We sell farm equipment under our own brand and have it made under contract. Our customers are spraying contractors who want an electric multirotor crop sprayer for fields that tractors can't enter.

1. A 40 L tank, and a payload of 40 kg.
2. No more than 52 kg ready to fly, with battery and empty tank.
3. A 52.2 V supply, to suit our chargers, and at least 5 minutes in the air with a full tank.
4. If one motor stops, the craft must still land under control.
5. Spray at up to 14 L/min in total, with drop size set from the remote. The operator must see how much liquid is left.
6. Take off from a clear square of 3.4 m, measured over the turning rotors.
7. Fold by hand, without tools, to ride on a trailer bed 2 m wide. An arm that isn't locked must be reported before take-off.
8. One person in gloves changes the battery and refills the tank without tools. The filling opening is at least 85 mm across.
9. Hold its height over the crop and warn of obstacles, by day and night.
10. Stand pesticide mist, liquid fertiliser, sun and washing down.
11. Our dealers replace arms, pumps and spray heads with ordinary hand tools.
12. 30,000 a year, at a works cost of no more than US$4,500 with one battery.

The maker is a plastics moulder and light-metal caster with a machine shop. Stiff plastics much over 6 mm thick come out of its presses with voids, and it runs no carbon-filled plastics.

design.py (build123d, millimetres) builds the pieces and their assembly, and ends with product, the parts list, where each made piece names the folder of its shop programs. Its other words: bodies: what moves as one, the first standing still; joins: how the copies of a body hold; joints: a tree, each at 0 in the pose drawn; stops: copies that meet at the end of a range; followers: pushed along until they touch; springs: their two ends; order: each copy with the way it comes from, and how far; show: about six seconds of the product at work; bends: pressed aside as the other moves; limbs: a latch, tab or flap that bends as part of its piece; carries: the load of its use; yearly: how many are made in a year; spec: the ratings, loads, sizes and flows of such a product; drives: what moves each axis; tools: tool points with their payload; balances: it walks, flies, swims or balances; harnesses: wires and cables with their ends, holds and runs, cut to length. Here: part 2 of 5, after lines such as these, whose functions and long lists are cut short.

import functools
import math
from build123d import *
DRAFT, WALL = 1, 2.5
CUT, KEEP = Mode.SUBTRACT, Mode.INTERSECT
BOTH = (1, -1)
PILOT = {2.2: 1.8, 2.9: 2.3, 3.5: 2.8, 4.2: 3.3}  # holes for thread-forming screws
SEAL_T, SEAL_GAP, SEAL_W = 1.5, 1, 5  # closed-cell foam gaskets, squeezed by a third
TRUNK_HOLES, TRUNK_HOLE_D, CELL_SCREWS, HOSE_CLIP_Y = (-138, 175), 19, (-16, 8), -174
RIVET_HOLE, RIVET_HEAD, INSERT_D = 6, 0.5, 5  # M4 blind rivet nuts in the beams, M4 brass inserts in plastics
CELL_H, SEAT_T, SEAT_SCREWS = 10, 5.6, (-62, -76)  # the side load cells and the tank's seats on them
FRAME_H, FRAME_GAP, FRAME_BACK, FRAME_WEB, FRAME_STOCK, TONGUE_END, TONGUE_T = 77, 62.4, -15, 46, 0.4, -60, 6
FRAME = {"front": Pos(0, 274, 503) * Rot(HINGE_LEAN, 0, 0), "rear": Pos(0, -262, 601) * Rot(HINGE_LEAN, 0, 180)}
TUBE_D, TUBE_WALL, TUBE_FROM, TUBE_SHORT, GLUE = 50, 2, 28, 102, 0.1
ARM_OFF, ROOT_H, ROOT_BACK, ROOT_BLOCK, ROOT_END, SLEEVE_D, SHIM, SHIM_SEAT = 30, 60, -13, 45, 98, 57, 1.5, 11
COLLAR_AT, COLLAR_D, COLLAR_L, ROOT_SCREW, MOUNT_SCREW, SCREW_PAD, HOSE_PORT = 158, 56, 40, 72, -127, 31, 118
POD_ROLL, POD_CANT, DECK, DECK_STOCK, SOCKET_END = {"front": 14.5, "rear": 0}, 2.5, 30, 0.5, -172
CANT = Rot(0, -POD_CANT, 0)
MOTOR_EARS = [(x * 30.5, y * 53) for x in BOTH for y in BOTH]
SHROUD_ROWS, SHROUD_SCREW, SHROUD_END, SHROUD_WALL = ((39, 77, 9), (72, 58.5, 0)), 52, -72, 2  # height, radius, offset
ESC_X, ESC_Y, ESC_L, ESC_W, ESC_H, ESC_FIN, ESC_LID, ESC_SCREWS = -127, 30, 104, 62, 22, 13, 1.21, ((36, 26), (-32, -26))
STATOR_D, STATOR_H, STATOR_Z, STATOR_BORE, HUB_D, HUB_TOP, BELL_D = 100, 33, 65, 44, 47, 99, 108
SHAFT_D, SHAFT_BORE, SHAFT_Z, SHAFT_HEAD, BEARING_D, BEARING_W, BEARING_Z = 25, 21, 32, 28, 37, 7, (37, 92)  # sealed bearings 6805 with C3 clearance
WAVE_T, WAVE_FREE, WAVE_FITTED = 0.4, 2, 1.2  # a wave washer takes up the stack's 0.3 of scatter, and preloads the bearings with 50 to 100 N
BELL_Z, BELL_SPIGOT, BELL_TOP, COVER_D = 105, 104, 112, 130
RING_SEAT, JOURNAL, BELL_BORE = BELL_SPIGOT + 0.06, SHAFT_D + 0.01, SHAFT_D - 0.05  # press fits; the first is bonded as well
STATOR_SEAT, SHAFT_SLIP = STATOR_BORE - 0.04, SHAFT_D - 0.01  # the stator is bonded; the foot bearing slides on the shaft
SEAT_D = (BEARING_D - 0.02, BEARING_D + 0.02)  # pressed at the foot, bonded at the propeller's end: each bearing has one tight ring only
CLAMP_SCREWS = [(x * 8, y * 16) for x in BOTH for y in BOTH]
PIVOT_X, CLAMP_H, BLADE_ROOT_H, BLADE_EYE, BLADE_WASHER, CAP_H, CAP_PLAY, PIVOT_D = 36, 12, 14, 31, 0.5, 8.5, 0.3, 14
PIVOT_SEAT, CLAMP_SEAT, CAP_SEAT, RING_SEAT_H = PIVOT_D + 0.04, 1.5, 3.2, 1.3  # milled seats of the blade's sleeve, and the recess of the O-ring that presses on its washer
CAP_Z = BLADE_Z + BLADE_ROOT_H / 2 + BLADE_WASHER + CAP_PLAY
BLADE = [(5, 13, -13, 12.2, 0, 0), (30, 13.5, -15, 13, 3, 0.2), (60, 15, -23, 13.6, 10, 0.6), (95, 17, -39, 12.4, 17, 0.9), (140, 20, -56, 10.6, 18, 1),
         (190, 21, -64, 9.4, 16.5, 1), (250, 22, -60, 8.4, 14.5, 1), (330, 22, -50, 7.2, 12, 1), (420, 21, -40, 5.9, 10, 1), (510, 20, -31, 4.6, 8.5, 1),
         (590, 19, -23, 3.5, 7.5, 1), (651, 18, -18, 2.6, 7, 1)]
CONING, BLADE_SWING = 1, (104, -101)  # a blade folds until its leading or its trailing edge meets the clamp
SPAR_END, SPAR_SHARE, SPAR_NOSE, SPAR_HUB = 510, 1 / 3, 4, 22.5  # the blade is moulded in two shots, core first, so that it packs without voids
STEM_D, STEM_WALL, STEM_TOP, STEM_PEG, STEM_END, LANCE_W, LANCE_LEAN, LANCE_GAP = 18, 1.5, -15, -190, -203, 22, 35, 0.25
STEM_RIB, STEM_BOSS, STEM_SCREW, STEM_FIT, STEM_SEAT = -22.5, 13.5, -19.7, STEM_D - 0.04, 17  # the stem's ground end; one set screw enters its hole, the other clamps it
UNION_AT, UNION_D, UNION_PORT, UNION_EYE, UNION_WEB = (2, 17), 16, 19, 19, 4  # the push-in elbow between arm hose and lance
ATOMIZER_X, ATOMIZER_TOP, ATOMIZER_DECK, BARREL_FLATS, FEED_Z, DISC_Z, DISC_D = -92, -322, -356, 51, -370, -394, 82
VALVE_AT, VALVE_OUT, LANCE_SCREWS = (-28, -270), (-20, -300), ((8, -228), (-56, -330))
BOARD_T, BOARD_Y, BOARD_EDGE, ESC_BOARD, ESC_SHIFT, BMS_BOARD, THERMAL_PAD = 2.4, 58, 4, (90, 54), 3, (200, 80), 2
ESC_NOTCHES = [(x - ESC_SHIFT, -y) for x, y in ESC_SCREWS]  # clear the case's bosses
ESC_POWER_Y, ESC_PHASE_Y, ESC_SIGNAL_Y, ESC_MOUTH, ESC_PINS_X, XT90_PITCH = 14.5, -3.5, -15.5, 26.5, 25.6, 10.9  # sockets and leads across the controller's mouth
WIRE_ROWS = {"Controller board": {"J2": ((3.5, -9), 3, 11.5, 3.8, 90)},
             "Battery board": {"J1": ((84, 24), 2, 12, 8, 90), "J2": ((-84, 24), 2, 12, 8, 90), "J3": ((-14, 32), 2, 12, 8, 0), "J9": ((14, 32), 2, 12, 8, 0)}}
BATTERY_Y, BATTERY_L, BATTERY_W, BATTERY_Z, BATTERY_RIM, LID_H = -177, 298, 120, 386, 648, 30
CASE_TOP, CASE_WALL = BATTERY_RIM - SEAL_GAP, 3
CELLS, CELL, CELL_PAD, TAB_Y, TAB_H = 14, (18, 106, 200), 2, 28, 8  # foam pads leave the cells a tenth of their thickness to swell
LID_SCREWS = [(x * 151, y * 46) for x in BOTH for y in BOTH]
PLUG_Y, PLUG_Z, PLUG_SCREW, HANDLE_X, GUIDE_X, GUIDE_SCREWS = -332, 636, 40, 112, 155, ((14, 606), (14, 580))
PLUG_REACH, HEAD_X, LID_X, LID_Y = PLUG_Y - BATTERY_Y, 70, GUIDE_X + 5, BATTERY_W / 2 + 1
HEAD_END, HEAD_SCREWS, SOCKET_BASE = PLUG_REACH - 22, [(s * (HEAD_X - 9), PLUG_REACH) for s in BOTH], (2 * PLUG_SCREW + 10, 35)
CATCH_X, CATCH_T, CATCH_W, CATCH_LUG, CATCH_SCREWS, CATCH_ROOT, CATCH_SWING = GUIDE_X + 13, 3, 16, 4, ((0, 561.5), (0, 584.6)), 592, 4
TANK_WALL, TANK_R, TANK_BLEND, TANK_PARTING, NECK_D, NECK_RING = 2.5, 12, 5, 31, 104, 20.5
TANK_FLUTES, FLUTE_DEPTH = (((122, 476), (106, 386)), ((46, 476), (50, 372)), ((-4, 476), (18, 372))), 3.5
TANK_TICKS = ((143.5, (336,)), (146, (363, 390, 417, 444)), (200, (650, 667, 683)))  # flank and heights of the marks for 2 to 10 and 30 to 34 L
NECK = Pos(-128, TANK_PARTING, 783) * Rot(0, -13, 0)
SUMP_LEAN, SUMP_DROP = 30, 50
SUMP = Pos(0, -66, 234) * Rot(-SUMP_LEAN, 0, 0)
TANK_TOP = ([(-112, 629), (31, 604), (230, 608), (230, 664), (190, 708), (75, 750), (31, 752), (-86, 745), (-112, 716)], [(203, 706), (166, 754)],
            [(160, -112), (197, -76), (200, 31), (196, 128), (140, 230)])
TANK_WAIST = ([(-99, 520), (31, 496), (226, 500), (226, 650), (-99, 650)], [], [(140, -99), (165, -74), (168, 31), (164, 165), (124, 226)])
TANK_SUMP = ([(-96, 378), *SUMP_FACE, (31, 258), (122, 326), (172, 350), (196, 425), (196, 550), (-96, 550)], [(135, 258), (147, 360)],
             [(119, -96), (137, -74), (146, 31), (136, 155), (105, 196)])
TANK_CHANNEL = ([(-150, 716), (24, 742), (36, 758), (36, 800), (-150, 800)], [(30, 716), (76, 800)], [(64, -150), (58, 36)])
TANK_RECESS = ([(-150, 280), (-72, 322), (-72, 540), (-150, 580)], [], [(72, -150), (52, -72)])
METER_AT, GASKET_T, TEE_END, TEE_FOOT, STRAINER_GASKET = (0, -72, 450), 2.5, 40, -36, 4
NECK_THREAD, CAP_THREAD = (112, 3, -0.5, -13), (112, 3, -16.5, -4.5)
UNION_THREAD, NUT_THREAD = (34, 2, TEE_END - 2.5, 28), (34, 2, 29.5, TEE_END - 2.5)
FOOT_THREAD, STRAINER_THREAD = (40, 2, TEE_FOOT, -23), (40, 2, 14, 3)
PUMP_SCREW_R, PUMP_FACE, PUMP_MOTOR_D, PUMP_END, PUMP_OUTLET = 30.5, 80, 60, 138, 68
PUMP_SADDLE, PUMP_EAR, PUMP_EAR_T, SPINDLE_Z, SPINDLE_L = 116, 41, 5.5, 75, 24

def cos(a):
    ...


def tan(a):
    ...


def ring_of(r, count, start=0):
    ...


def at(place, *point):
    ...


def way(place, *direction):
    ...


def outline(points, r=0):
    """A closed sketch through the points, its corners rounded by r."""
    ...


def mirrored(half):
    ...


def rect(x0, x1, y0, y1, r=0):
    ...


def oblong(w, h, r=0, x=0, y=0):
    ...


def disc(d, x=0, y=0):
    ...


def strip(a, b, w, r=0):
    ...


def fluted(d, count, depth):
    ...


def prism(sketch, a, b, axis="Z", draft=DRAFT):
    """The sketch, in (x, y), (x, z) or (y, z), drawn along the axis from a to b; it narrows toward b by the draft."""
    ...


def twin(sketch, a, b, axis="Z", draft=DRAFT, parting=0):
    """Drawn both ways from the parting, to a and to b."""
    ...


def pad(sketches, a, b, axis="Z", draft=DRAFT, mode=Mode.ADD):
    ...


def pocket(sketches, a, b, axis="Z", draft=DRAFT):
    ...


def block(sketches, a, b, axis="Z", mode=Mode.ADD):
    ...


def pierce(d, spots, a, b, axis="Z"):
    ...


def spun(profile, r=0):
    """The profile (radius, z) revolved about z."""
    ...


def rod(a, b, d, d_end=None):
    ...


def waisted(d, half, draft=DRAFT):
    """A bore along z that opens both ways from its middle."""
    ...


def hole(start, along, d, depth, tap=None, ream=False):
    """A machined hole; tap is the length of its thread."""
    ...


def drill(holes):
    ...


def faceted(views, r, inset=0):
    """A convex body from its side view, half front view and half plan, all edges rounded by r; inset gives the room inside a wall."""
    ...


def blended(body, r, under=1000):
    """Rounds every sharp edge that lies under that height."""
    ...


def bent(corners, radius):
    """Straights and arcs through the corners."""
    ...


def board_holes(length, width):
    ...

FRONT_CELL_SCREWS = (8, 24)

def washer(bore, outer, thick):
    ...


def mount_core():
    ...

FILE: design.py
def stem_core():
    return spun([(0, STEM_TOP + 1), (7.6, STEM_TOP + 1), (8.2, -DECK - 2), (0, -DECK - 2)]).moved(Pos(at(CANT, 0, 0, STEM_RIB).X, 0, 0))


def mount_window():
    """The room between the two decks, open to both sides for the leads."""
    roof = [(41, 27), (35.5, 27), (34.5, 22.5), (26.5, 22.5), (25.5, 27), (-25.5, 27), (-26.5, 22.5), (-34.5, 22.5), (-35.5, 27), (-41, 27)]
    floor = [(x, -z) for x, z in reversed(roof)]
    floor[5:5] = [(-14, -27), (-13, STEM_RIB), (13, STEM_RIB), (14, -27)]
    wire = outline(roof + floor).outer_wire()
    rows = [wire.offset_2d(grow, kind=Kind.INTERSECTION).moved(Plane.XZ.offset(y).location) for y, grow in ((-62, 0.6), (0, -0.3), (62, 0.6))]
    return Solid.make_loft(rows, ruled=True).moved(CANT)


@functools.cache
def mount_casting():
    top = DECK + DECK_STOCK + 0.6
    with BuildPart() as cage:
        add(twin(rect(-45, 45, -top, top, 3), -59, 59, "Y", 0.7))
    with BuildPart() as mount:
        add(cage.part.moved(CANT))
        add(mount_window(), mode=CUT)
        for s in BOTH:  # the end walls stop short of the leads
            add([prism(rect(x0, x1, -20.5, 20.5, 2), s * 60, s * y, "Y").moved(CANT) for x0, x1, y in ((-55, -35, 27), (35, 55, 22))], mode=CUT)
        add(rod((SOCKET_END, 0, 0), (-43, 0, 0), SLEEVE_D - 2))
        add([twin(oblong(8, ESC_W, 2, ESC_X + x), -ESC_Y, ESC_Y, "Y") for x, _ in ESC_SCREWS])  # bulkheads that carry the controllers
        (x1, _), (x0, _) = ESC_SCREWS
        add([twin(rect(ESC_X + x0, ESC_X + x1, 27.3, 30.3), -ESC_Y + 1, ESC_Y - 1, "Y", 0.7), twin(rect(ESC_X + x0, ESC_X + x1, 24.5, 28), -10, 10, "Y")])  # a deck between them, with vents
        for s in BOTH:
            pocket([oblong(5, 6, 0, ESC_X + x, 29.6) for x in (16, 25)], s * ESC_Y, s * 15, "Y", 2)
        add(twin(rect(MOUNT_SCREW - 6, MOUNT_SCREW + 6, 22, SCREW_PAD, 1.5), -6, 6, "Y"))
        boss = prism(outline(mirrored([(4, -STEM_BOSS), (12.2, -5), (12.4, 0), (12.2, 5), (4, STEM_BOSS)])), -26, 0, draft=0)
        add((boss & twin(rect(-20, 20, -30, STEM_TOP), -20, 20, "Y")).moved(CANT))
        web = rect(UNION_AT[0] + UNION_EYE - 4.5, 28, UNION_AT[1] - 4.5, 29, 1.5)
        add(twin(web, -UNION_WEB, UNION_WEB, "Y", 2).moved(CANT))  # carries the hose union
        add([mount_core(), stem_core()], mode=CUT)
    return mount.part


def esc_place(s):
    """A controller's back on the mount, z outward; s = 1 drives the upper motor."""
    return Rot(90 - 90 * s, 0, 0) * Pos(ESC_X, -ESC_Y, 0) * Rot(90, 0, 0)


def mount_holes():
    holes = [hole(at(CANT, x, y, s * DECK), way(CANT, 0, 0, -s), 5, 13, 11) for s in BOTH for x, y in MOTOR_EARS]
    holes += [hole(at(esc_place(s), *p, 0), way(esc_place(s), 0, 0, -1), 4, 11, 8.5) for s in BOTH for p in ESC_SCREWS]
    holes += [hole(at(CANT, 0, s * STEM_BOSS, STEM_SCREW), (0, -s, 0), 4, 11, 9) for s in BOTH]
    holes += [hole(at(CANT, UNION_AT[0] + UNION_EYE, UNION_WEB, UNION_AT[1]), (0, -1, 0), 4, 12, 10)]
    return holes + [hole((MOUNT_SCREW, 0, SCREW_PAD), (0, 0, -1), 5, 10, 8), hole(at(CANT, 0, 0, -DECK), way(CANT, 0, 0, 1), STEM_D, 19, ream=True)]


def make_motor_mount():
    with BuildPart() as mount:
        add(mount_casting())
        add([prism(oblong(96, 130), s * DECK, s * 40, draft=0).moved(CANT) for s in BOTH], mode=CUT)  # faced
        pierce(TUBE_D + GLUE, [(0, 0)], SOCKET_END, -TUBE_SHORT, "X")
        drill(mount_holes())
    return mount.part


@functools.cache
def shroud_body(inset=0):
    (z0, r0, x0), (z1, r1, x1) = SHROUD_ROWS
    past = 3 / (z1 - z0)
    rows = [(z0 - inset / 3, r0 - inset, x0), (z1 + 3, r1 + (r1 - r0) * past - 1.15 * inset, x1 + (x1 - x0) * past)]
    rows = [(-z, r, x) for z, r, x in reversed(rows)] + rows
    drum = Solid.make_loft([outline(ring_of(r / cos(18), 10), r - (26 if r > 70 else 4)).outer_wire().moved(Pos(x, 0, z)) for z, r, x in rows], ruled=True)
    tunnel = prism(rect(SHROUD_END - 20, -20, inset - 36, 36 - inset), -1, 66 - inset, "Y")
    tunnel = tunnel.fillet(8 - inset, [e for e in tunnel.edges().filter_by(Axis.X) if e.center().Y > 30])
    return drum.fuse(tunnel)


def shroud_limits():
    return prism(rect(SHROUD_END, 120, -SHROUD_ROWS[1][0], SHROUD_ROWS[1][0]), 0, 100, "Y")


def make_pod_shroud():
    spots, seat = [(0, s * SHROUD_SCREW) for s in BOTH], HUB_D / 2 + 0.2
    with BuildPart() as shroud:
        add(shroud_body() & shroud_limits())
        add(shroud_body(SHROUD_WALL).cut(*[prism(disc(13.5, *p), 85, seat, "Y", 0.6) for p in spots]), mode=CUT)
        pocket([disc(9.5, *p) for p in spots], 85, seat + WALL, "Y", 0.6)
        pierce(4.5, spots, 0, 40, "Y")
    return shroud.part


def controller_mouth():
    return prism(rect(ESC_L / 2 - 8, ESC_L / 2 + 5, -ESC_MOUTH, ESC_MOUTH), 0, ESC_H - WALL, draft=2.2)


def make_controller_case():
    floor = ESC_H - WALL
    with BuildPart() as case:
        pad(oblong(ESC_L, ESC_W, 4), 0, ESC_H, draft=1.5)
        pocket(oblong(ESC_L - 4.5, ESC_W - 4.5, 2), 0, floor, draft=2.2)
        add(controller_mouth(), mode=CUT)
        pad([oblong(9, 8.5, 3, x, y + math.copysign(0.2, y)) for x, y in ESC_SCREWS], floor, 0, draft=1.5)
        for k in range(13):
            x = -34 + 6.8 * k
            low, high = [s * (21 if any(abs(x - u) < 6 and v * s > 0 for u, v in ESC_SCREWS) else 29.5) for s in (-1, 1)]
            pad(rect(x - 1.4, x + 1.4, low, high), ESC_H, ESC_H + ESC_FIN, draft=2.7)
        pocket(oblong(4, 24, 1.5, -45), floor - 1, ESC_H + 1, draft=5)  # the lamp shines through here
        pocket([disc(5.8, *p) for p in ESC_SCREWS], 0, ESC_H, draft=1.8)
    return case.part


def controller_outline():
    (length, width), (low, _), (high, _) = ESC_BOARD, *ESC_NOTCHES
    return [(s * x, s * y) for s, at_x in ((1, low), (-1, -high)) for x, y in ((-length / 2, -width / 2), (at_x - 5.5, -width / 2), (at_x - 5.5, -21.4), (at_x + 5.5, -21.4), (at_x + 5.5, -width / 2), (length / 2, -width / 2))]


ESC_FACE = ESC_H - WALL - THERMAL_PAD - BOARD_T
PHASE_PORT = (-ESC_PHASE_Y, ESC_FACE - 7)


def make_controller_seal():
    """Shuts the mouth round the two plugs and the phase leads; x across the mouth, y from the lid."""
    floor = ESC_H - WALL
    with BuildPart() as seal:
        block(outline(mirrored([(ESC_MOUTH, 0), (ESC_MOUTH - floor * tan(2.2), floor)])), -2, 0)
        block(rect(-ESC_MOUTH - 2, ESC_MOUTH + 2, 0, ESC_H - 0.5, 1), 0, 1.2)
        block([oblong(21, 10, 0.5, -ESC_POWER_Y, ESC_FACE - 5), disc(11.5, *PHASE_PORT), oblong(7.5, 4.4, 0.5, -ESC_SIGNAL_Y, ESC_FACE - 2.2)], -3, 3, mode=CUT)
    return seal.part


def make_thermal_pad():
    with BuildPart() as sheet:  # insulates the board, and takes its heat to the fins
        block(outline(controller_outline(), 1), 0, THERMAL_PAD)
        (x, y), _, pitch, *_ = WIRE_ROWS["Controller board"]["J2"]
        pierce(7.5, [*[(x, y + k * pitch) for k in (-1, 0, 1)], *[(ESC_PINS_X, ESC_POWER_Y + s * XT90_PITCH / 2) for s in BOTH]], 0.5, THERMAL_PAD)  # room for the solder joints
    return sheet.part


def make_controller_lid():
    with BuildPart() as lid:
        with BuildSketch():
            RectangleRounded(ESC_L, ESC_W, 4)
            with Locations(*ESC_SCREWS):
                Circle(2.25, mode=CUT)
        extrude(amount=ESC_LID)
    return lid.part


def make_arm_lamp_lens():
    with BuildPart() as lens:
        pad(oblong(12, 54, 3), 0, ESC_FIN, draft=2)
        fillet(lens.edges().group_by(Axis.Z)[-1], 2)
        pocket(oblong(8.4, 50.4, 1.2), 0, ESC_FIN - 1.8, draft=2)
    return lens.part


# Turned outline (radius, z) of the bore of the motor's base, as finished
BASE_BORE = [(SEAT_D[0] / 2 + 0.5, DECK), (SEAT_D[0] / 2, DECK + 0.5), (SEAT_D[0] / 2, BEARING_Z[0] + BEARING_W), (17, BEARING_Z[0] + BEARING_W),
             (17, BEARING_Z[1]), (SEAT_D[1] / 2, BEARING_Z[1]), (SEAT_D[1] / 2, HUB_TOP - 0.5), (SEAT_D[1] / 2 + 0.5, HUB_TOP)]
BASE_HOLES = [hole((0, s * (HUB_D / 2 + 0.2), SHROUD_SCREW), (0, -s, 0), 4, 10, 8) for s in BOTH]


def base_casting():
    with BuildPart() as base:
        add(spun([(0, DECK), (HUB_D / 2 + 0.55, DECK), (HUB_D / 2 - 0.1, STATOR_Z), (STATOR_BORE / 2 + 0.8, STATOR_Z), (STATOR_BORE / 2 + 0.25, HUB_TOP), (0, HUB_TOP)]))
        for x, y in MOTOR_EARS:
            pad(strip((0, 0), (x, y), 11), DECK, DECK + 4, draft=3)
            pad(oblong(12, 12, 3, x, y), DECK, DECK + 5)
            add(prism(strip((0, 0), (x, y), 4), DECK, 60, draft=1.5) & spun([(0, DECK), (54, DECK), (53, DECK + 5), (20, 56), (0, 56)]))
        add(spun([(0, DECK), (18.2, DECK), (17.8, BEARING_Z[0] + BEARING_W), (17.2, 70), (17.8, BEARING_Z[1]), (18.2, HUB_TOP), (0, HUB_TOP)]), mode=CUT)
        pocket([disc(6.1, *p) for p in MOTOR_EARS], DECK, DECK + 5, draft=4)
    return base.part


def make_motor_base():
    with BuildPart() as base:
        add(base_casting())
        add(spun([(0, DECK), *BASE_BORE, (0, HUB_TOP)]), mode=CUT)
        add(spun([(30, STATOR_Z), (STATOR_SEAT / 2, STATOR_Z), (STATOR_SEAT / 2, HUB_TOP - 0.5), (STATOR_SEAT / 2 - 0.5, HUB_TOP), (30, HUB_TOP)]), mode=CUT)
        drill(BASE_HOLES)
    return base.part


def make_motor_stator():
    with BuildPart() as stator:
        block(fluted(STATOR_D, 36, 2.5), STATOR_Z, STATOR_Z + STATOR_H)  # 36 teeth
        add(spun([(32, STATOR_Z - 4), (47, STATOR_Z - 4), (47, STATOR_Z + STATOR_H + 4), (32, STATOR_Z + STATOR_H + 4)], 3))  # windings
        pierce(STATOR_BORE, [(0, 0)], DECK, BELL_TOP)
        block([rect(25, 31, -7, 7, 2).moved(Rot(0, 0, 40 * k)) for k in range(9)], DECK, BELL_TOP, mode=CUT)  # air ways between the spokes
    return stator.part


def make_motor_rotor():
    with BuildPart() as rotor:  # steel ring lined with magnets
        add(spun([(BELL_SPIGOT / 2, STATOR_Z - 2), (BELL_D / 2, STATOR_Z - 2), (BELL_D / 2, BELL_Z), (BELL_SPIGOT / 2, BELL_Z), (BELL_SPIGOT / 2, STATOR_Z + STATOR_H),
                  (STATOR_D / 2 + 0.4, STATOR_Z + STATOR_H), (STATOR_D / 2 + 0.4, STATOR_Z), (BELL_SPIGOT / 2, STATOR_Z)]))
    return rotor.part


COVER_SCREWS = [*ring_of(37, 2, 60), *ring_of(37, 2, 120)]
BELL_HOLES = [*[hole((*p, BELL_TOP), (0, 0, -1), 4, 13, 11) for p in CLAMP_SCREWS], *[hole((*p, BELL_TOP - WALL), (0, 0, -1), 3, 6.5, 5.5) for p in COVER_SCREWS]]


def bell_casting():
    top = BELL_TOP - WALL
    with BuildPart() as bell:
        add(spun([(12.2, HUB_TOP), (14.3, HUB_TOP), (15, 103), (22, 103), (24, BELL_Z + 0.5), (48.5, BELL_Z + 0.5), (49, 101), (BELL_SPIGOT / 2 + 0.3, 101), (BELL_SPIGOT / 2 + 0.5, BELL_Z),
                  (BELL_D / 2, BELL_Z), (BELL_D / 2, BELL_Z + 1.8), (50, BELL_Z + 2.1), (41, top), (23, top), (22.8, BELL_TOP), (11.6, BELL_TOP)]))  # the low rim leaves 1000 mm2 for the air
        vent = [(29, -8), (45, -15), (47.5, 0), (45, 15), (29, 8)]
        pocket([outline(vent, 3).moved(Rot(0, 0, 30 + 60 * k)) for k in range(6)], top, BELL_Z, draft=5)
    return bell.part


def make_motor_bell():
    with BuildPart() as bell:
        add(bell_casting())
        pierce(BELL_BORE, [(0, 0)], DECK, BELL_TOP)
        add(spun([(RING_SEAT / 2 - 0.5, 100), (60, 100), (60, BELL_Z), (RING_SEAT / 2, BELL_Z), (RING_SEAT / 2, 101.5)]), mode=CUT)
        drill(BELL_HOLES)
    return bell.part


GROOVE_D, GROOVE_W, CIRCLIP_T = 23.9, 1.3, 1.2  # DIN 471 for a shaft of 25
GROOVE_Z, JOURNAL_Z = BEARING_Z[0] - WAVE_FITTED - CIRCLIP_T, BEARING_Z[1] - 1
SHAFT = [(SHAFT_D / 2 - 0.5, SHAFT_Z), (SHAFT_SLIP / 2, SHAFT_Z + 0.8), (SHAFT_SLIP / 2, JOURNAL_Z - 1), (JOURNAL / 2, JOURNAL_Z), (JOURNAL / 2, BELL_TOP), (SHAFT_HEAD / 2, BELL_TOP),
         (SHAFT_HEAD / 2, BELL_TOP + 3)]


def make_motor_shaft():
    with BuildPart() as shaft:
        add(spun([(SHAFT_BORE / 2, SHAFT_Z), *SHAFT, (SHAFT_BORE / 2, SHAFT[-1][1])]))
        add(spun([(GROOVE_D / 2, GROOVE_Z), (20, GROOVE_Z), (20, GROOVE_Z + GROOVE_W), (GROOVE_D / 2, GROOVE_Z + GROOVE_W)]), mode=CUT)
    return shaft.part


def make_motor_cover():
    """A dished lid over the bell; the vanes under its rim pump air through the windings."""
    rim = COVER_D / 2
    with BuildPart() as cover:
        add(spun([(23.2, 0), (53, 0), (rim, -2.5), (rim, -4), (rim - 2, -3.9), (53, -1.6), (30, -1.6), (29, -WALL), (23.3, -WALL)]))
        add([prism(strip((57, 0), (rim - 1, 0), 1.6), -2.4, -7.5, draft=2).moved(Rot(0, 0, 10 + 20 * k)) for k in range(18)])
        pad([disc(7, *p) for p in COVER_SCREWS], -1.6, -WALL, draft=5)
        pierce(3.4, COVER_SCREWS, -WALL, 0)
    return cover.part


def clamp_outline():
    return outline([(PIVOT_X + 14, -9), (PIVOT_X + 14, 9), (26, 16), (14, 28), (-14, 28), (-26, 16), (-PIVOT_X - 14, 9), (-PIVOT_X - 14, -9), (-26, -16), (-14, -28), (14, -28), (26, -16)], 9)


PIVOTS = [(s * PIVOT_X, 0) for s in BOTH]
CLAMP_HOLES = [hole((*p, CLAMP_H), (0, 0, -1), 8, CLAMP_H + 6, CLAMP_H + 3) for p in PIVOTS]


def clamp_casting():
    top = CAP_Z - BELL_TOP - CAP_PLAY  # the cap seats on the sleeves only
    with BuildPart() as clamp:
        pad(clamp_outline(), 0, 4, draft=2)
        pad([disc(24.4, *p) for p in PIVOTS], 4, CLAMP_H, draft=2)
        pad(oblong(2 * PIVOT_X, 6), 4, CLAMP_H - 1, draft=3)
        pad(oblong(40, 52, 15), 4, top, draft=1.5)
        pocket(oblong(34.5, 46.5, 12), top, 4, draft=2.1)
        pocket([disc(6.2, *p) for p in PIVOTS], CLAMP_H, 0, draft=2.8)
        pocket(disc(SHAFT_HEAD + 0.7), 4, 0, draft=4.5)
        pocket([disc(5, *p) for p in CLAMP_SCREWS], 0, 4, draft=4.5)
    return clamp.part


def make_blade_clamp():
    with BuildPart() as clamp:
        add(clamp_casting())
        pierce(PIVOT_SEAT, PIVOTS, CLAMP_H - CLAMP_SEAT, CLAMP_H)
        drill(CLAMP_HOLES)
    return clamp.part


STEM_WAY = STEM_D + 4


def cap_casting(bore):
    with BuildPart() as cap:
        pad(clamp_outline(), 0, 5, draft=2)
        chamfer(cap.edges().group_by(Axis.Z)[-1], 1.2)
        pad([disc(21.5, *p) for p in PIVOTS], 5, CAP_H, draft=20)
        pad(disc(40), 5, 7, draft=30)
        pocket(disc(34), 0, 4, draft=10)
        pocket([disc(20.4, *p) for p in PIVOTS], 0, RING_SEAT_H, draft=9)
        pocket([disc(9, *p) for p in PIVOTS], CAP_H, RING_SEAT_H, draft=3.7)
        if bore:
            pocket(disc(bore), 3, 8, draft=5)
    return cap.part


def clamp_cap(bore):
    with BuildPart() as cap:
        add(cap_casting(bore))
        pierce(PIVOT_SEAT, PIVOTS, 0, CAP_SEAT)
    return cap.part


def make_clamp_cap():
    return clamp_cap(0)


def make_open_clamp_cap():
    return clamp_cap(STEM_WAY)


def blade_point(row, t, side, hand=1):
    """A point of a section, t from the leading (0) to the trailing edge (1), on its upper (1) or lower (-1) face or its camber line (0)."""
    x, lead, trail, thick, pitch, foil = row
    y = lead + (trail - lead) * t
    aerofoil = 5 * thick * (0.2969 * t**0.5 - 0.126 * t - 0.3516 * t**2 + 0.2843 * t**3 - 0.1036 * t**4)  # NACA four-digit thickness
    shank = thick / 2 * max(1 - (1.8 * t - 1) ** 2, 0) ** 0.5
    camber = foil * 0.035 * (lead - trail) * 4 * t * (1 - t)
    return Vector(x, hand * y, y * tan(pitch) + x * tan(CONING) + camber + side * (foil * aerofoil + (1 - foil) * shank + 0.5 * t))


def whole_blade(hand):
    """hand = 1 turns anticlockwise, seen from above."""
    steps = [(1 - cos(k * 15), math.copysign(1, k)) for k in range(-6, 7)]
    sections = []
    for row in BLADE:
        points = [blade_point(row, t, side, hand) for t, side in steps]
        sections.append(Wire([Edge.make_spline(points, parameters=list(range(len(points)))), Edge.make_line(points[-1], points[0])]))
    foil = Solid.make_loft(sections)
    with BuildPart() as wing:
        add(foil)
        add(twin(disc(BLADE_EYE), -BLADE_ROOT_H / 2, BLADE_ROOT_H / 2, draft=2))
        pierce(PIVOT_D + 0.2, [(0, 0)], -10, 10)
    return wing.part


def spar_sections(hand):
    """The corners of each, from the nose over the top; the spar reaches back as far as the blade is thick."""
    sections = []
    for row in (row for row in BLADE if row[0] <= SPAR_END):
        _, lead, trail, thick, *_ = row
        nose, tail, bevel = SPAR_NOSE / (lead - trail), min(0.85, 0.32 + thick / 20), 1.2 / (lead - trail)
        flank = (nose + bevel, 0.35, tail - bevel)
        corners = [(nose, 0), *[(t, SPAR_SHARE) for t in flank], (tail, 0), *[(t, -SPAR_SHARE) for t in reversed(flank)]]
        sections.append([blade_point(row, t, side, hand) for t, side in corners])
    return sections


def blade_spar(hand):
    core = Solid.make_loft([Wire.make_polygon(corners) for corners in spar_sections(hand)], ruled=True)
    with BuildPart() as spar:
        add(core)
        add(twin(disc(SPAR_HUB), -BLADE_ROOT_H / 2, BLADE_ROOT_H / 2, draft=2))
        block(oblong(1.6, 3, 0, -SPAR_HUB / 2), -1.2, 1.2)  # a land for the gate
        pierce(PIVOT_D + 0.2, [(0, 0)], -10, 10)
    return spar.part


def blade(hand):
    spar, whole = blade_spar(hand), whole_blade(hand)
    with BuildPart() as wing:
        add(whole)
        add(spar, mode=CUT)
    return wing.part


def make_ccw_spar():
    return blade_spar(1)


def make_cw_spar():
    return blade_spar(-1)


def make_ccw_blade():
    return blade(1)


def make_cw_blade():
    return blade(-1)


def make_blade_washer():
    return washer(PIVOT_D + 0.3, 24, BLADE_WASHER)


def make_blade_sleeve():
    """The blade swings on this; the screw's 12 kN bear on the castings with 118 MPa."""
    return washer(8.1, PIVOT_D, CLAMP_SEAT + BLADE_ROOT_H + 2 * BLADE_WASHER + CAP_PLAY + CAP_SEAT)


# ---------------------------------------------------------------- spray lances
STEM_HOLES = [hole((0, STEM_D / 2, z), (0, -1, 0), d, depth) for z, d, depth in ((STEM_SCREW, 4.1, 4), (STEM_PEG, 4, STEM_D + 1))]  # for a set screw and the pegs of the two halves


def make_lance_stem():
    with BuildPart() as stem:
        with BuildSketch(Plane.XY.offset(STEM_END)):
            Circle(STEM_D / 2)
            Circle(STEM_D / 2 - STEM_WALL, mode=CUT)
        extrude(amount=STEM_TOP - STEM_END)
        add(spun([(STEM_FIT / 2, STEM_TOP), (STEM_D, STEM_TOP), (STEM_D, STEM_TOP - STEM_SEAT), (STEM_FIT / 2, STEM_TOP - STEM_SEAT)]), mode=CUT)
        drill(STEM_HOLES)
    return stem.part


LANCE_SIDE = [(18, -197), (-19, -197), (-27, -213), (-97, -311), (-65, -333), (-62, -345), (-44, -338), (18, -246)]


def lance_body():
    cap = spun([(0, -302), (3, -302), (24, -303), (29, -308), (29, -331), (3, -331.6), (0, -331.6)]).moved(Pos(ATOMIZER_X, 0, 0))
    side = prism(outline(LANCE_SIDE, 5), -1, LANCE_W, "Y", 2)
    side = side.chamfer(2, None, side.edges().group_by(Axis.Y)[-1])
    return side.fuse(cap, spun([(0, -149.6), (13, -150), (13.3, -181), (13.5, -182), (13.5, -200), (0, -200)]))


def lance_moulding(s):
    room = prism(Face(outline(LANCE_SIDE, 5).outer_wire().offset_2d(-WALL)), -2, LANCE_W - WALL, "Y", 2)
    mouth = prism(outline([(22, -249), (8, -249), (-47, -331), (-44, -345), (0, -345)]), -3, LANCE_W - WALL - 0.5, "Y", 2)
    seat = [(0, -304.8), (21.5, -305.4), (25, -309.5), (25, ATOMIZER_TOP + 0.1), (26.6, ATOMIZER_TOP), (26.6, ATOMIZER_TOP - 3), (25, ATOMIZER_TOP - 3.1), (25, -350), (0, -350)]
    with BuildPart() as half:
        add(lance_body())
        add(room, mode=CUT)
        add(mouth, mode=CUT)
        pad([disc(9, *p) for p in LANCE_SCREWS], LANCE_W - 2.2, 0, "Y")
        pad(disc(14, *VALVE_AT), LANCE_W - 1, LANCE_W + 2, "Y", 10)
        add((spun(seat) & prism(oblong(80, BARREL_FLATS + 0.2), 0, DISC_Z, draft=0)).moved(Pos(ATOMIZER_X, 0, 0)), mode=CUT)
        pierce(STEM_D, [(0, 0)], -140, STEM_END)
        pad(disc(3.9, 0, STEM_PEG), STEM_D / 2 + 1, STEM_D / 2 - STEM_WALL, "Y", 2)
        pierce(8.1, [VALVE_AT], 0, 30, "Y")
        pocket([disc(4.2 if s > 0 else PILOT[3.5] + 0.15, *p) for p in LANCE_SCREWS], 0, LANCE_W + 1 if s > 0 else LANCE_W - 2, "Y", 0.55)
        block(oblong(400, 900), -50, LANCE_GAP, "Y", CUT)
        if s < 0:
            mirror(about=Plane.XZ, mode=Mode.REPLACE)
    return half.part


def make_lance_half_a():
    return lance_moulding(1)


def make_lance_half_b():
    return lance_moulding(-1)


def make_lance_collar():
    with BuildPart() as collar:
        pad(fluted(35, 20, 0.8), 0, -30, draft=0.6)
        pocket(disc(26.49), -30, 0, draft=0.55)  # wedges on the taper of the two halves
    return collar.part


ATOMIZER_SCREWS, ATOMIZER_MOTOR_H, ATOMIZER_AMPS = ((0, 12.5), (0, -12.5)), 32, 6.7
GUARD_Z, GUARD_SCREW, GUARD_IN, GUARD_OUT = DISC_Z + 11, DISC_Z + 17.5, 24.7, 27.2
ATOMIZER_HOLES = [hole((24.5, 0, FEED_Z), (-1, 0, 0), 8, 5), *[hole((0, s * GUARD_IN, GUARD_SCREW), (0, -s, 0), PILOT[2.2], 10) for s in BOTH]]
GUARD_HOLES = [hole((0, s * GUARD_OUT, GUARD_SCREW), (0, -s, 0), 2.4, 4) for s in BOTH]


def atomizer_moulding():
    top, deck = ATOMIZER_TOP, ATOMIZER_DECK
    with BuildPart() as barrel:  # the shaft crosses the wet room under the deck inside a tube
        add(spun([(22.6, top), (26.5, top), (26.4, top - 3), (25, top - 3), (24.4, DISC_Z + 11), (22, DISC_Z + 11), (21.6, deck - 3), (4.8, deck - 3), (4.5, -378), (2.7, -378),
                  (2.4, deck), (22.2, deck)]))
        pad([rect(-2.45, 2.45, s * 15.8, s * 23, 1) for s in BOTH], deck - 3, GUARD_Z + 1, draft=0.55)  # take the guard's screws
        block(oblong(80, BARREL_FLATS), top, DISC_Z, mode=KEEP)  # two flats on the flange key it into the lance
        pierce(3.4, ATOMIZER_SCREWS, deck - 4, deck + 1)
    return barrel.part


def make_atomizer_barrel():
    with BuildPart() as barrel:
        add(atomizer_moulding())
        drill(ATOMIZER_HOLES)
    return barrel.part


def guard_moulding():
    with BuildPart() as guard:  # stands still over the disc's vanes
        add(spun([(GUARD_IN - 0.05, GUARD_Z), (DISC_D / 2, GUARD_Z), (DISC_D / 2 - 0.04, GUARD_Z + 2), (GUARD_OUT + 2, GUARD_Z + 2.8), (GUARD_IN, GUARD_Z + 2.8)]))
        pad([rect(-4.5, 4.5, s * (GUARD_IN - 0.07), s * (GUARD_OUT + 0.06)) for s in BOTH], GUARD_Z, GUARD_SCREW + 4, draft=0.55)
    return guard.part


def make_atomizer_guard():
    with BuildPart() as guard:
        add(guard_moulding())
        drill(GUARD_HOLES)
    return guard.part


def make_atomizer_disc():
    with BuildPart() as plate:
        add(spun([(0, 0), (DISC_D / 2, 0), (DISC_D / 2, WALL), (4.6, WALL), (4.3, 14), (0, 14)]))
        add([prism(strip((12 if k % 2 else 24, 0), (DISC_D / 2 - 1, 0), 1.8), WALL, 9.5, draft=2).moved(Rot(0, 0, 7.5 + 15 * k)) for k in range(24)])
        add(prism(disc(4.05), 3, 14, draft=0) & prism(rect(-3, 1.65, -3, 3), 3, 14, draft=0), mode=CUT)  # for the shaft's flat
        pierce(3.2, [(0, 0)], 0, 3)
    return plate.part


def make_atomizer_motor():
    with BuildPart() as motor:
        add(spun([(2.05, 0), (21, 0), (21, ATOMIZER_MOTOR_H - 2), (19, ATOMIZER_MOTOR_H), (0, ATOMIZER_MOTOR_H), (0, 20), (2.05, 20)]))
        pierce(3, ATOMIZER_SCREWS, 0, 7)
    return motor.part


def make_atomizer_shaft():
    with BuildPart() as shaft:
        block(disc(4), DISC_Z + 3 - ATOMIZER_DECK, 20)
        block(rect(1.6, 3, -3, 3), -50, DISC_Z + 15 - ATOMIZER_DECK, mode=CUT)
        block(disc(3), DISC_Z - 4.5 - ATOMIZER_DECK, 0)
    return shaft.part


VALVE_INLET = Pos(VALVE_AT[0], 0, VALVE_AT[1]) * Rot(0, LANCE_LEAN, 0)


def make_spray_valve():
    inner = LANCE_W - WALL
    with BuildPart() as valve:
        block(disc(30, *VALVE_AT), -inner, inner, "Y")
        block(disc(8, *VALVE_AT), -LANCE_W - 1, LANCE_W + 1, "Y")
        add(prism(disc(12), 0, 20, draft=0).moved(VALVE_INLET))
        block(disc(13, VALVE_OUT[0]), VALVE_AT[1], VALVE_OUT[1] + 2)
        block(disc(8, VALVE_OUT[0]), VALVE_AT[1], VALVE_OUT[1] - 12)
        pierce(5.5, [(VALVE_OUT[0], 0)], VALVE_AT[1] + 11, VALVE_OUT[1] - 12)
        add(prism(disc(6), 0, 20, draft=0).moved(VALVE_INLET), mode=CUT)
    return valve.part

def make_feed_hose():
    x, z = VALVE_OUT
    with BuildPart() as hose:
        with BuildSketch(Plane((x, 0, z))):
            Circle(6)
            Circle(4, mode=CUT)
        sweep(path=bent([(x, 0, z), (x, 0, FEED_Z), (ATOMIZER_X + 27, 0, FEED_Z)], 35))
    return hose.part


def make_hose_union():
    with BuildPart() as union:
        add(spun([(0, -UNION_PORT), (UNION_D / 2, -UNION_PORT), (UNION_D / 2, UNION_D / 2), (0, UNION_D / 2)]))
        block(disc(UNION_D - 0.5), -UNION_PORT, 0, "X")
        block(rect(0, UNION_EYE + 4.5, -4.5, 4.5, 3), UNION_WEB, UNION_WEB + 3, "Y")
        pierce(7, [(0, 0)], -UNION_PORT, 4)
        pierce(6.8, [(0, 0)], -UNION_PORT, 0, "X")
        pierce(4.3, [(UNION_EYE, 0)], 0, 10, "Y")
    return union.part


def make_hose_barb():
    with BuildPart() as barb:
        add(spun([(2.8, -12), (4, -12), (4, 0), (5.5, 0), (5.5, 2), (4, 2), (4, 8.5), (4.6, 8.5), (3.6, 12), (2.8, 12)]))
    return barb.part


def make_wire_clip():
    with BuildPart() as clip:
        Torus(6.65, 0.7)
        add([rod((6.3, s * 1.5, 0), (15, s * 5, 0), 1.2) for s in BOTH])
    return clip.part


# ---------------------------------------------------------------- tank and pumps
@functools.cache
def tank_body(inset=0, neck=0):
    """In the neck's frame; neck is how far that runs on past its rim."""
    r = NECK_D / 2 - inset
    body = blended(faceted(TANK_TOP, TANK_R, inset).fuse(faceted(TANK_WAIST, TANK_R, inset)).fuse(faceted(TANK_SUMP, TANK_R, inset)), TANK_BLEND + inset)
    body = blended(body.cut(faceted(TANK_CHANNEL, 6, -inset)).cut(faceted(TANK_RECESS, 6, -inset)), TANK_BLEND - inset).moved(NECK.inverse())
    body = blended(body.fuse(spun([(0, neck), (r, neck), (r, -85), (0, -85)])), 4 + inset, -NECK_RING)
    body = body.cut(*[tank_flute(s, *ends, inset).moved(NECK.inverse()) for s in BOTH for ends in TANK_FLUTES])
    ticks = [twin(rect(-x - 0.5, 1.6 - x, z - 1.1, z + 1.1), TANK_PARTING - 3, TANK_PARTING + 14, "Y", 3.2, TANK_PARTING) for x, heights in TANK_TICKS for z in heights]
    return body if inset else body.fuse(*[tick.moved(NECK.inverse()) for tick in ticks])


def tank_flute(s, top, foot, inset):
    """Stiffens the flank of the sump."""
    e = math.copysign(1, top[0] - TANK_PARTING)
    (x0, y0), (x1, y1) = TANK_SUMP[2][2], TANK_SUMP[2][2 + int(e)]
    floor = ((s * (x0 + (x1 - x0) * (foot[0] - y0) / (y1 - y0) - FLUTE_DEPTH), foot[0], 0), (-s, -e * tan(DRAFT), 0))  # runs out toward the mould's pull
    side = [foot, (foot[0] + e * 70, foot[1] - 3), (top[0] + e * 70, top[1] + 3), top][:: int(e)]
    return faceted((side, [], [], floor, ((s * 170, 0, 0), (s, 0, 0))), 6, -inset)


def tank_blown():
    with BuildPart() as tank:
        add(tank_body())
        add(tank_body(TANK_WALL, 1), mode=CUT)
    return tank.part


TANK_HOLES = [hole(at(NECK.inverse() * SUMP, 0, 0, SUMP_DROP), way(NECK.inverse() * SUMP, 0, 0, 1), 25, 6)]


def make_tank():
    with BuildPart() as tank:
        add(tank_blown())
        drill(TANK_HOLES)
    return tank.part


def nut_bore(size, floor):
    """The outline of a threaded bore as moulded, at the thread's minor diameter."""
    d, pitch, mouth, _ = size
    r = d / 2 - 0.54 * pitch
    return [(r, floor), (r + abs(mouth - floor) * tan(0.55), mouth), (0, mouth)]


def threaded(moulding, size):
    with BuildPart() as nut:
        add(moulding)
        pierce(size[0], [(0, 0)], *size[2:])
    return nut.part


def make_neck_ring():
    (d, _, start, _), neck = NECK_THREAD, NECK_D / 2
    with BuildPart() as ring:
        add(spun([(neck - 3, WALL), (d / 2 - 2.2, WALL), (d / 2 - 2, start), (d / 2 - 0.12, start), (d / 2 + 0.08, -NECK_RING), (neck + 0.25, -NECK_RING), (neck + 0.05, 0), (neck - 2.9, 0)]))
    return ring.part


def make_cap_gasket():
    return washer(NECK_D - 6, 109.5, GASKET_T)


def cap_moulding():
    with BuildPart() as cap:
        pad(fluted(120, 12, 1.8), CAP_THREAD[2], 3)
        pad(disc(56), 3, 15, draft=8)
        pad([strip(*ring_of(52, 2, 45 + 90 * k), 3.5) for k in range(2)], 3, 11, draft=3)
        add(spun([(0, 12), (23.5, 12), (25, 0), *nut_bore(CAP_THREAD, 0)]), mode=CUT)
        pierce(3.5, [(0, 0), *ring_of(6.5, 4)], 10, 16)  # lets in the 16 L of air a minute that the pumps make room for
    return cap.part


def make_vent_valve():
    with BuildPart() as umbrella:  # lies under the cap's holes, and keeps the liquid in
        add(spun([(0, 9.5), (3, 9.5), (11, 11.4), (11, 12), (1.75, 12), (1.75, 15), (2.4, 15), (1.4, 17), (0, 17)]))
    return umbrella.part


def make_tank_cap():
    return threaded(cap_moulding(), CAP_THREAD)


def tee_cores():
    """The slides of the sump tee, with the way each one draws; their shoulders form the sealing faces."""
    branch = [(spun([(0, 0), (15.5, 0), (16.1, z), (r, z), (r + 1, 1.1 * z), (0, 1.1 * z)]), pull) for z, r, pull in ((SUMP_DROP, 26, "+Z"), (TEE_FOOT, 22, "-Z"))]
    run = spun([(0, 5), (11.85, 5), (12.2, TEE_END), (19, TEE_END), (20, TEE_END + 5), (0, TEE_END + 5)])
    return [(run.moved(Rot(0, s * 90, 0)).cut(*[b for b, _ in branch]), pull) for s, pull in ((1, "+X"), (-1, "-X"))] + branch


def make_sump_tee():
    r = FOOT_THREAD[0] / 2
    with BuildPart() as tee:
        add(spun([(0, TEE_FOOT), (r, TEE_FOOT), (r, SUMP_DROP - 4), (r + 4, SUMP_DROP - 3), (r + 4, SUMP_DROP), (0, SUMP_DROP)]))  # with its welding flange
        block(disc(UNION_THREAD[0]), -UNION_THREAD[2], UNION_THREAD[2], "X")
        block(disc(UNION_THREAD[0] - 2.7), -TEE_END, TEE_END, "X")
        add([core for core, _ in tee_cores()], mode=CUT)
    return tee.part


def strainer_cap_moulding():
    with BuildPart() as cap:
        pad(fluted(48, 8, 1.6), STRAINER_THREAD[2], -3)
        pad(disc(26), -3, -14, draft=5)
        add(spun([(0, -11), (9, -11), (10, 0), *nut_bore(STRAINER_THREAD, 0)]), mode=CUT)
    return cap.part


def make_strainer_cap():
    return threaded(strainer_cap_moulding(), STRAINER_THREAD)


def make_strainer():
    with BuildPart() as mesh:  # a sleeve of gauze that comes out with its cap; drawn without its meshes
        add(spun([(13.5, 0), (15.8, 0), (15.8, 6), (14.2, 6), (14.2, 89), (13.5, 89)]))
    return mesh.part


def make_strainer_gasket():
    return washer(31, 38, STRAINER_GASKET)


def union_nut_moulding():
    floor, top = TEE_END + 0.2, TEE_END + 5.5
    with BuildPart() as nut:  # its cone crushes the O-ring by a fifth against the tee's end and the pump's spigot
        pad(fluted(42, 12, 1.5), NUT_THREAD[2], top)
        add(spun([(0, top), (12.2, top), (12.3, floor + 3.6), *nut_bore(NUT_THREAD, floor)]), mode=CUT)
    return nut.part


def make_union_nut():
    return threaded(union_nut_moulding(), NUT_THREAD)


PUMP_SCREWS = ring_of(PUMP_SCREW_R, 3, 30)
VOLUTE_HOLES = [hole((0, 26.5, PUMP_OUTLET), (0, -1, 0), 10, 6)]


def volute_moulding():
    face = PUMP_FACE
    with BuildPart() as volute:
        add(spun([(9, 30), (11.75, 30), (12.05, 58), (24.5, 58), (26.3, 60), (26.6, face - 4), (34.9, face - 4), (35, face), (26.9, face), (26.8, face - 1.6), (24.2, face - 1.6),
                  (24.1, face), (23, face), (22.7, 61), (9.3, 61)]))
        pierce(3.4, PUMP_SCREWS, 70, face)
    return volute.part


def make_pump_casing():
    with BuildPart() as volute:
        add(volute_moulding())
        drill(VOLUTE_HOLES)
    return volute.part


def make_pump_can():
    face = PUMP_FACE
    with BuildPart() as can:  # shuts the wet side off from the magnet that drives it
        add(spun([(35, face), (34.9, face + 3), (14.1, face + 3), (13.9, 102), (3.8, 102), (3.7, 108.5), (0, 108.5), (0, 99), (4.4, 99), (4.5, 100), (12.3, 100), (12.5, face)]))
        pierce(PILOT[2.9], [(0, 0)], 99, 107.1)
        pierce(3.4, PUMP_SCREWS, face, face + 3)
    return can.part


IMPELLER_HOLES = [hole((0, 0, 98.8), (0, 0, -1), 5.2, 25)]


def impeller_moulding():
    with BuildPart() as impeller:
        add(spun([(2.4, SPINDLE_Z + 0.1), (4.4, SPINDLE_Z + 0.1), (4.5, 76), (21, 76), (20.9, 78.5), (5.2, 78.5), (4.98, 98.8), (2.1, 98.8)]))
        add([prism(strip((7, 2), (19, -6), 2), 76, 61.5).moved(Rot(0, 0, 60 * k)) for k in range(6)])
        pierce(2.5, ring_of(8, 6, 40), 76, 79)  # even out the pressure on the disc's two sides
    return impeller.part


def make_impeller():
    with BuildPart() as impeller:
        add(impeller_moulding())
        drill(IMPELLER_HOLES)
    return impeller.part


def make_pump_spindle():
    return washer(3, 5, SPINDLE_L)  # a screw through it holds the washer that takes the impeller's thrust


def make_impeller_magnet():
    return washer(10.3, 23, 14)  # sheathed in PP, which is welded to the impeller's hub


def make_pump_motor():
    face, r = PUMP_FACE + 3, PUMP_MOTOR_D / 2
    with BuildPart() as motor:
        add(spun([(22, face), (35, face), (35, face + 8), (r, face + 10), (r, PUMP_END), (0, PUMP_END), (0, 130), (3.05, 130), (3.05, 114), (22, 114)]))
        pierce(3, PUMP_SCREWS, face, face + 8)
        pierce(3, [(0, -14)], PUMP_END - 8, PUMP_END)
    return motor.part


def make_pump_rotor():
    with BuildPart() as rotor:
        add(spun([(14.7, 85), (20, 85), (20, 112), (3, 112), (3, 130), (0, 130), (0, 109), (14.7, 109)]))
    return rotor.part


def make_pump_cover():
    plan = outline(mirrored([(15, -29), (29, -13), (29, 13), (13, 44)]), 7)
    with BuildPart() as cover:  # the lead leaves under its peak
        pad(plan, 0, 22, draft=8)
        chamfer(cover.edges().group_by(Axis.Z)[-1], 2)
        pocket(Face(plan.outer_wire().offset_2d(-WALL)), 0, 22 - WALL, draft=8)
        pad(disc(11.5, 0, -14), 20, 0)
        pocket(disc(7.4, 0, -14), 22, 3)
        pierce(3.4, [(0, -14)], 0, 5)
    return cover.part


def half_clamp(s):
    """Half of the ring round a pump's motor, toward the tank (1) or away from it (-1)."""
    add(twin(disc(PUMP_MOTOR_D + 8), -6, 6, draft=0.6))
    add(twin(oblong(2 * PUMP_EAR + 11, 2 * PUMP_EAR_T), -5.9, 5.9, draft=0.6))
    add(waisted(PUMP_MOTOR_D, 7, 0.55), mode=CUT)
    block(outline([(s * 0.33, -8), (s * 0.25, 0), (s * 0.33, 8), (-s * 50, 8), (-s * 50, -8)]), -60, 60, "X", CUT)


PUMP_EAR_HOLES = {s: [hole((e * PUMP_EAR, s * PUMP_EAR_T, 0), (0, -s, 0), 4.5, PUMP_EAR_T) for e in BOTH] for s in BOTH}


def saddle_moulding():
    with BuildPart() as saddle:
        add(twin(outline(mirrored([(32, 2), (29, SUMP_DROP - 1)])), -1.8, 1.8, draft=0.6))
        add([twin(rib, -5.7, 5.7, draft=0.6) for rib in (rect(-30, 30, SUMP_DROP - 3.5, SUMP_DROP), *[oblong(3, 26, 0, s * 18, SUMP_DROP - 14) for s in BOTH])])
        half_clamp(1)
    return saddle.part


def strap_moulding():
    with BuildPart() as strap:
        half_clamp(-1)
    return strap.part


def make_pump_saddle():
    with BuildPart() as saddle:
        add(saddle_moulding())
        drill(PUMP_EAR_HOLES[1])
    return saddle.part


def make_pump_strap():
    with BuildPart() as strap:
        add(strap_moulding())
        drill(PUMP_EAR_HOLES[-1])
    return strap.part


def make_hose_elbow():
    with BuildPart() as elbow:
        add(spun([(0, -3), (5, -3), (5, 0), (7.5, 0), (7.5, 29), (0, 30)]))
        block(disc(13, 0, 21), 0, 16, "X")
        pierce(7, [(0, 0)], -3, 24)
        pierce(6.5, [(0, 21)], 0, 16, "X")
    return elbow.part


METER_SCREWS = ((0, 32), (0, -32))


def make_flowmeter_pad():
    with BuildPart() as plate:
        pad(oblong(40, 80, 5), 0, 3, draft=2)
        pad([disc(9, *p) for p in METER_SCREWS], 3, 10)
        pocket([disc(PILOT[3.5] + 0.1, *p) for p in METER_SCREWS], 10, 2, draft=0.6)
    return plate.part


def make_flowmeter():
    with BuildPart() as meter:
        block(oblong(70, 52, 5), 0, 28)
        block(oblong(12, 76, 4), 0, WALL)
        block([disc(13, s * 14, 14) for s in BOTH], -34, 0, "Y")
        block(disc(13, 10, 21), -40, 40, "X")
        pierce(3.8, METER_SCREWS, 0, 3)
    return meter.part


def make_side_load_cell():
    """Lies flat on the beam; the tank's seat is screwed to its free end, whose toe meets the beam at 1.5 times the rated load."""
    with BuildPart() as cell:
        block(outline([(14, 0), (14, CELL_H), (-82, CELL_H), (-82, 0.5), (-79, 0.5), (-79, 2), (-22, 2), (-22, 0)]), -12, 12, "X")
        pierce(7.5, [(0, y) for y in CELL_SCREWS], 0, RIVET_HEAD + 0.2)
        pierce(4.5, [(0, y) for y in CELL_SCREWS], 0, CELL_H)
        pierce(4, [(0, y) for y in SEAT_SCREWS], 0, CELL_H)
    return cell.part


def tank_seat(s):
    """Carries the tank's shoulder, and reaches round the rear corner of its waist."""
    plan = outline([(s * x, y) for x, y in ((12, -50), (-30.5, -50), (-31.5, -82.5), (-45, -96), (-45, -110), (-20, -110), (12, -88))])
    with BuildPart() as seat:
        pad(plan, 0, 1.5)
        pad(Face(plan.outer_wire().offset_2d(-1.5 * tan(DRAFT), kind=Kind.INTERSECTION)), 1.5, SEAT_T, draft=45)  # leads the tank in
        pierce(4.5, [(0, y) for y in SEAT_SCREWS], 0, SEAT_T)
    return seat.part


def make_right_tank_seat():
    return tank_seat(1)


def make_left_tank_seat():
    return tank_seat(-1)


def make_front_load_cell():
    """On the back of the front frame, under the tank's waist; its two horns keep the tank from sliding forward."""
    (y0, z0), (y1, z1) = TANK_WAIST[0][1:3]
    top = [tuple(at(FRAME["front"].inverse(), 0, y, z0 + (z1 - z0) * (y - y0) / (y1 - y0)))[1:] for y in (212, 200)]
    horn = [tuple(at(FRAME["front"].inverse(), 0, y1 + y, z1 + z))[1:] for y, z in ((1, 4), (1, 17), (5, 22), (7, 22))]
    with BuildPart() as cell:
        block(outline([(FRAME_BACK, -18), (FRAME_BACK, 32), (FRAME_BACK - 8, 32), (FRAME_BACK - 8, -4), (top[0][0], -4), *top, (top[1][0], -18)]), -14, 14, "X")
        for s in BOTH:
            block(outline([*horn, (horn[-1][0] + 3, -4), (horn[0][0], -4)]), s * 6, s * 14, "X")
        pierce(4.5, [(0, z) for z in FRONT_CELL_SCREWS], FRAME_BACK - 9, FRAME_BACK, "Y")
    return cell.part


# ---------------------------------------------------------------- battery, about its own middle in x and y
PACK_PLAN = mirrored([(HEAD_X, HEAD_END), (HEAD_X, -LID_Y), (LID_X, -LID_Y), (LID_X, LID_Y)])


def make_battery_case():
    under = CASE_TOP - CASE_WALL
    with BuildPart() as case:
        pad(oblong(BATTERY_L, BATTERY_W, 10), CASE_TOP, BATTERY_Z, draft=0.55)
        pad(oblong(2 * GUIDE_X - 0.6, 20, 3), CASE_TOP, BATTERY_Z + 30, draft=0.55)  # rails
        pad([outline(PACK_PLAN, 10), rect(LID_X - 4, LID_X + CATCH_LUG, -11, 11, 1)], CASE_TOP, under)  # a flange, which is the floor of the lid's head too
        pad([oblong(10, 10, 3, x, y) for x, y in LID_SCREWS], CASE_TOP, CASE_TOP - 13)
        pad([disc(8, *p) for p in HEAD_SCREWS], CASE_TOP, CASE_TOP - 13)
        pocket(oblong(BATTERY_L - 2 * CASE_WALL, BATTERY_W - 2 * CASE_WALL, 7), CASE_TOP, BATTERY_Z + CASE_WALL, draft=0.55)
        pocket(oblong(2 * GUIDE_X - 6.6, 14, 2.5), CASE_TOP, BATTERY_Z + 33, draft=0.55)
        pocket(oblong(68, 28, 3, 0, PLUG_REACH), under, CASE_TOP, draft=8)
        pierce(PILOT[3.5], LID_SCREWS + HEAD_SCREWS, CASE_TOP - 10.5, CASE_TOP)
    return case.part


def box_corners(w, h, x=0, y=0):
    return [(x + a * w / 2, y + b * h / 2) for a, b in ((1, -1), (1, 1), (-1, 1), (-1, -1))]


def gasket(edge, windows, holes=()):
    """Edge and windows are (corners, radius); holes are (diameter, place)."""
    with BuildPart() as seal:
        block(outline(*edge), 0, SEAL_T)
        for window in windows:
            block(outline(*window), 0, SEAL_T, mode=CUT)
        for d, p in holes:
            pierce(d, [p], 0, SEAL_T)
    return seal.part


BATTERY_GASKET = ((PACK_PLAN, 10), [(box_corners(BATTERY_L - 10, BATTERY_W - 8), 7), (box_corners(66, 24, 0, PLUG_REACH), 3)], [(7, p) for p in LID_SCREWS + HEAD_SCREWS])
SOCKET_GASKET = ((box_corners(*SOCKET_BASE), 3), [(box_corners(54, 22), 3)], [(3.4, (s * PLUG_SCREW, 0)) for s in BOTH])


def make_battery_gasket():
    return gasket(*BATTERY_GASKET)


def make_socket_gasket():
    return gasket(*SOCKET_GASKET)


def make_battery_foot():
    with BuildPart() as foot:  # a rubber corner; the case's own corner lies at the origin
        pad(rect(-34, 3.2, -34, 3.2, 9), 24, -4)
        pocket(rect(-50, 0.25, -50, 0.25, 7.7), 24, 0, draft=0.55)
    return foot.part


HEAD_H, PLUG_TOP, BUTTON_Y, HANDLE_PAD = 40, 30, 46.5, 4
# The plate's fins stand through the lid in the rotors' wash: 0.023 m2 shed the battery board's 33 W at 28 K. It ends short of the board's solder joints
HEAT_PLATE, HEAT_Y, HEAT_LAND, HEAT_FINS, HEAT_FIN_H, HEAT_PITCH, HEAT_PAD = (152, 59, 4), 8.5, 4, 31, 5, 4.6, 2.5


def lid_shell(inset):
    """The lid proper, and the head that carries the plug."""
    shells = [prism(oblong(2 * (LID_X - inset), 2 * (LID_Y - inset), 10 - inset), 0, LID_H - inset, draft=2),
              prism(rect(inset - HEAD_X, HEAD_X - inset, HEAD_END + inset, -22 - inset, 10 - inset), 0, HEAD_H - inset, draft=2)]
    return [shell.chamfer(5 - inset / 2, None, shell.edges().group_by(Axis.Z)[-1]) for shell in shells]


def make_battery_lid():
    reach, screws = PLUG_REACH, LID_SCREWS + HEAD_SCREWS
    posts, plug = board_holes(*BMS_BOARD), [(s * PLUG_SCREW, reach) for s in BOTH]
    with BuildPart() as lid:
        add(lid_shell(0))
        add(lid_shell(WALL), mode=CUT)
        for spots, high, shell in zip((LID_SCREWS, HEAD_SCREWS), (LID_H, HEAD_H), lid_shell(1)):
            add([prism(oblong(16, 12.5, 5, x + math.copysign(1.8, x), y), high, 0) & shell for x, y in spots])
            pocket([disc(8.2, *p) for p in spots], high, 3)
        pad([disc(7, *p) for p in screws], 0, -SEAL_GAP, draft=5)  # limit the gasket's squeeze
        pocket(oblong(HEAT_PLATE[0] - 2 * HEAT_LAND, HEAT_PLATE[1] - 2 * HEAT_LAND, 2, 0, HEAT_Y), LID_H, LID_H - WALL, draft=3)
        pad([disc(7, *p) for p in posts], LID_H - 1, LID_H - 9)
        pad([rect(s * (HANDLE_X - 12), s * 150, -30, 30, 4) for s in BOTH], LID_H - 2, LID_H - HANDLE_PAD, draft=30)
        pad([disc(8, *p) for p in plug], HEAD_H - 1, PLUG_TOP)
        pad([oblong(2.4, 96, 1, x, reach + 42) for x in range(-48, 49, 16)], HEAD_H, HEAD_H + 1.5, draft=10)
        pierce(PILOT[2.9], posts, LID_H - 9, LID_H - 1.4)
        pierce(PILOT[3.5], plug, PLUG_TOP, HEAD_H - 1.5)
        pierce(3.8, screws, 0, 4)
        pierce(4.5, [(s * HANDLE_X, 0) for s in BOTH], 20, LID_H)
        pierce(12, [(0, BUTTON_Y)], 20, LID_H)
    return lid.part


def handle_envelope(inset=0):
    return prism(oblong(2 * HANDLE_X + 12 - 2 * inset, 22 - 2 * inset, 5 - inset), 0, 40)


def make_battery_handle():
    def arch(reach, foot, crown):
        side = Face(Wire([Edge.make_three_point_arc((-reach, foot), (0, crown), (reach, foot)), *Wire.make_polygon([(reach, foot), (reach, -5), (-reach, -5), (-reach, foot)], close=False).edges()]))
        return prism(side, -20, 20, "Y", 0)

    feet = [(s * HANDLE_X, 0) for s in BOTH]
    with BuildPart() as handle:  # a channel, open below
        add(handle_envelope() & arch(HANDLE_X + 7, 10, 36))
        add([handle_envelope(3) & arch(HANDLE_X + 7, 7, 33), arch(HANDLE_X - 4, -1, 22)], mode=CUT)
        add([prism(disc(9, *p), 20, 0) & arch(HANDLE_X + 7, 9, 35) for p in feet])
        pocket([disc(PILOT[4.2] + 0.1, *p) for p in feet], 0, 9.8, draft=0.6)
    return handle.part


def make_cell():
    with BuildPart() as cell:
        block(oblong(*CELL[:2], 2), 0, CELL[2])
        block([oblong(10, 30, y=s * TAB_Y) for s in BOTH], CELL[2], CELL[2] + TAB_H)
    return cell.part


def make_cell_pad():
    with BuildPart() as sheet:
        block(oblong(CELL_PAD, CELL[1] - 6), 0, CELL[2])
    return sheet.part


CELL_LINK = (32, 30, 1.52)


def make_cell_link():
    with BuildPart() as link:
        with BuildSketch():
            RectangleRounded(*CELL_LINK[:2], 3)
        extrude(amount=CELL_LINK[2])
    return link.part
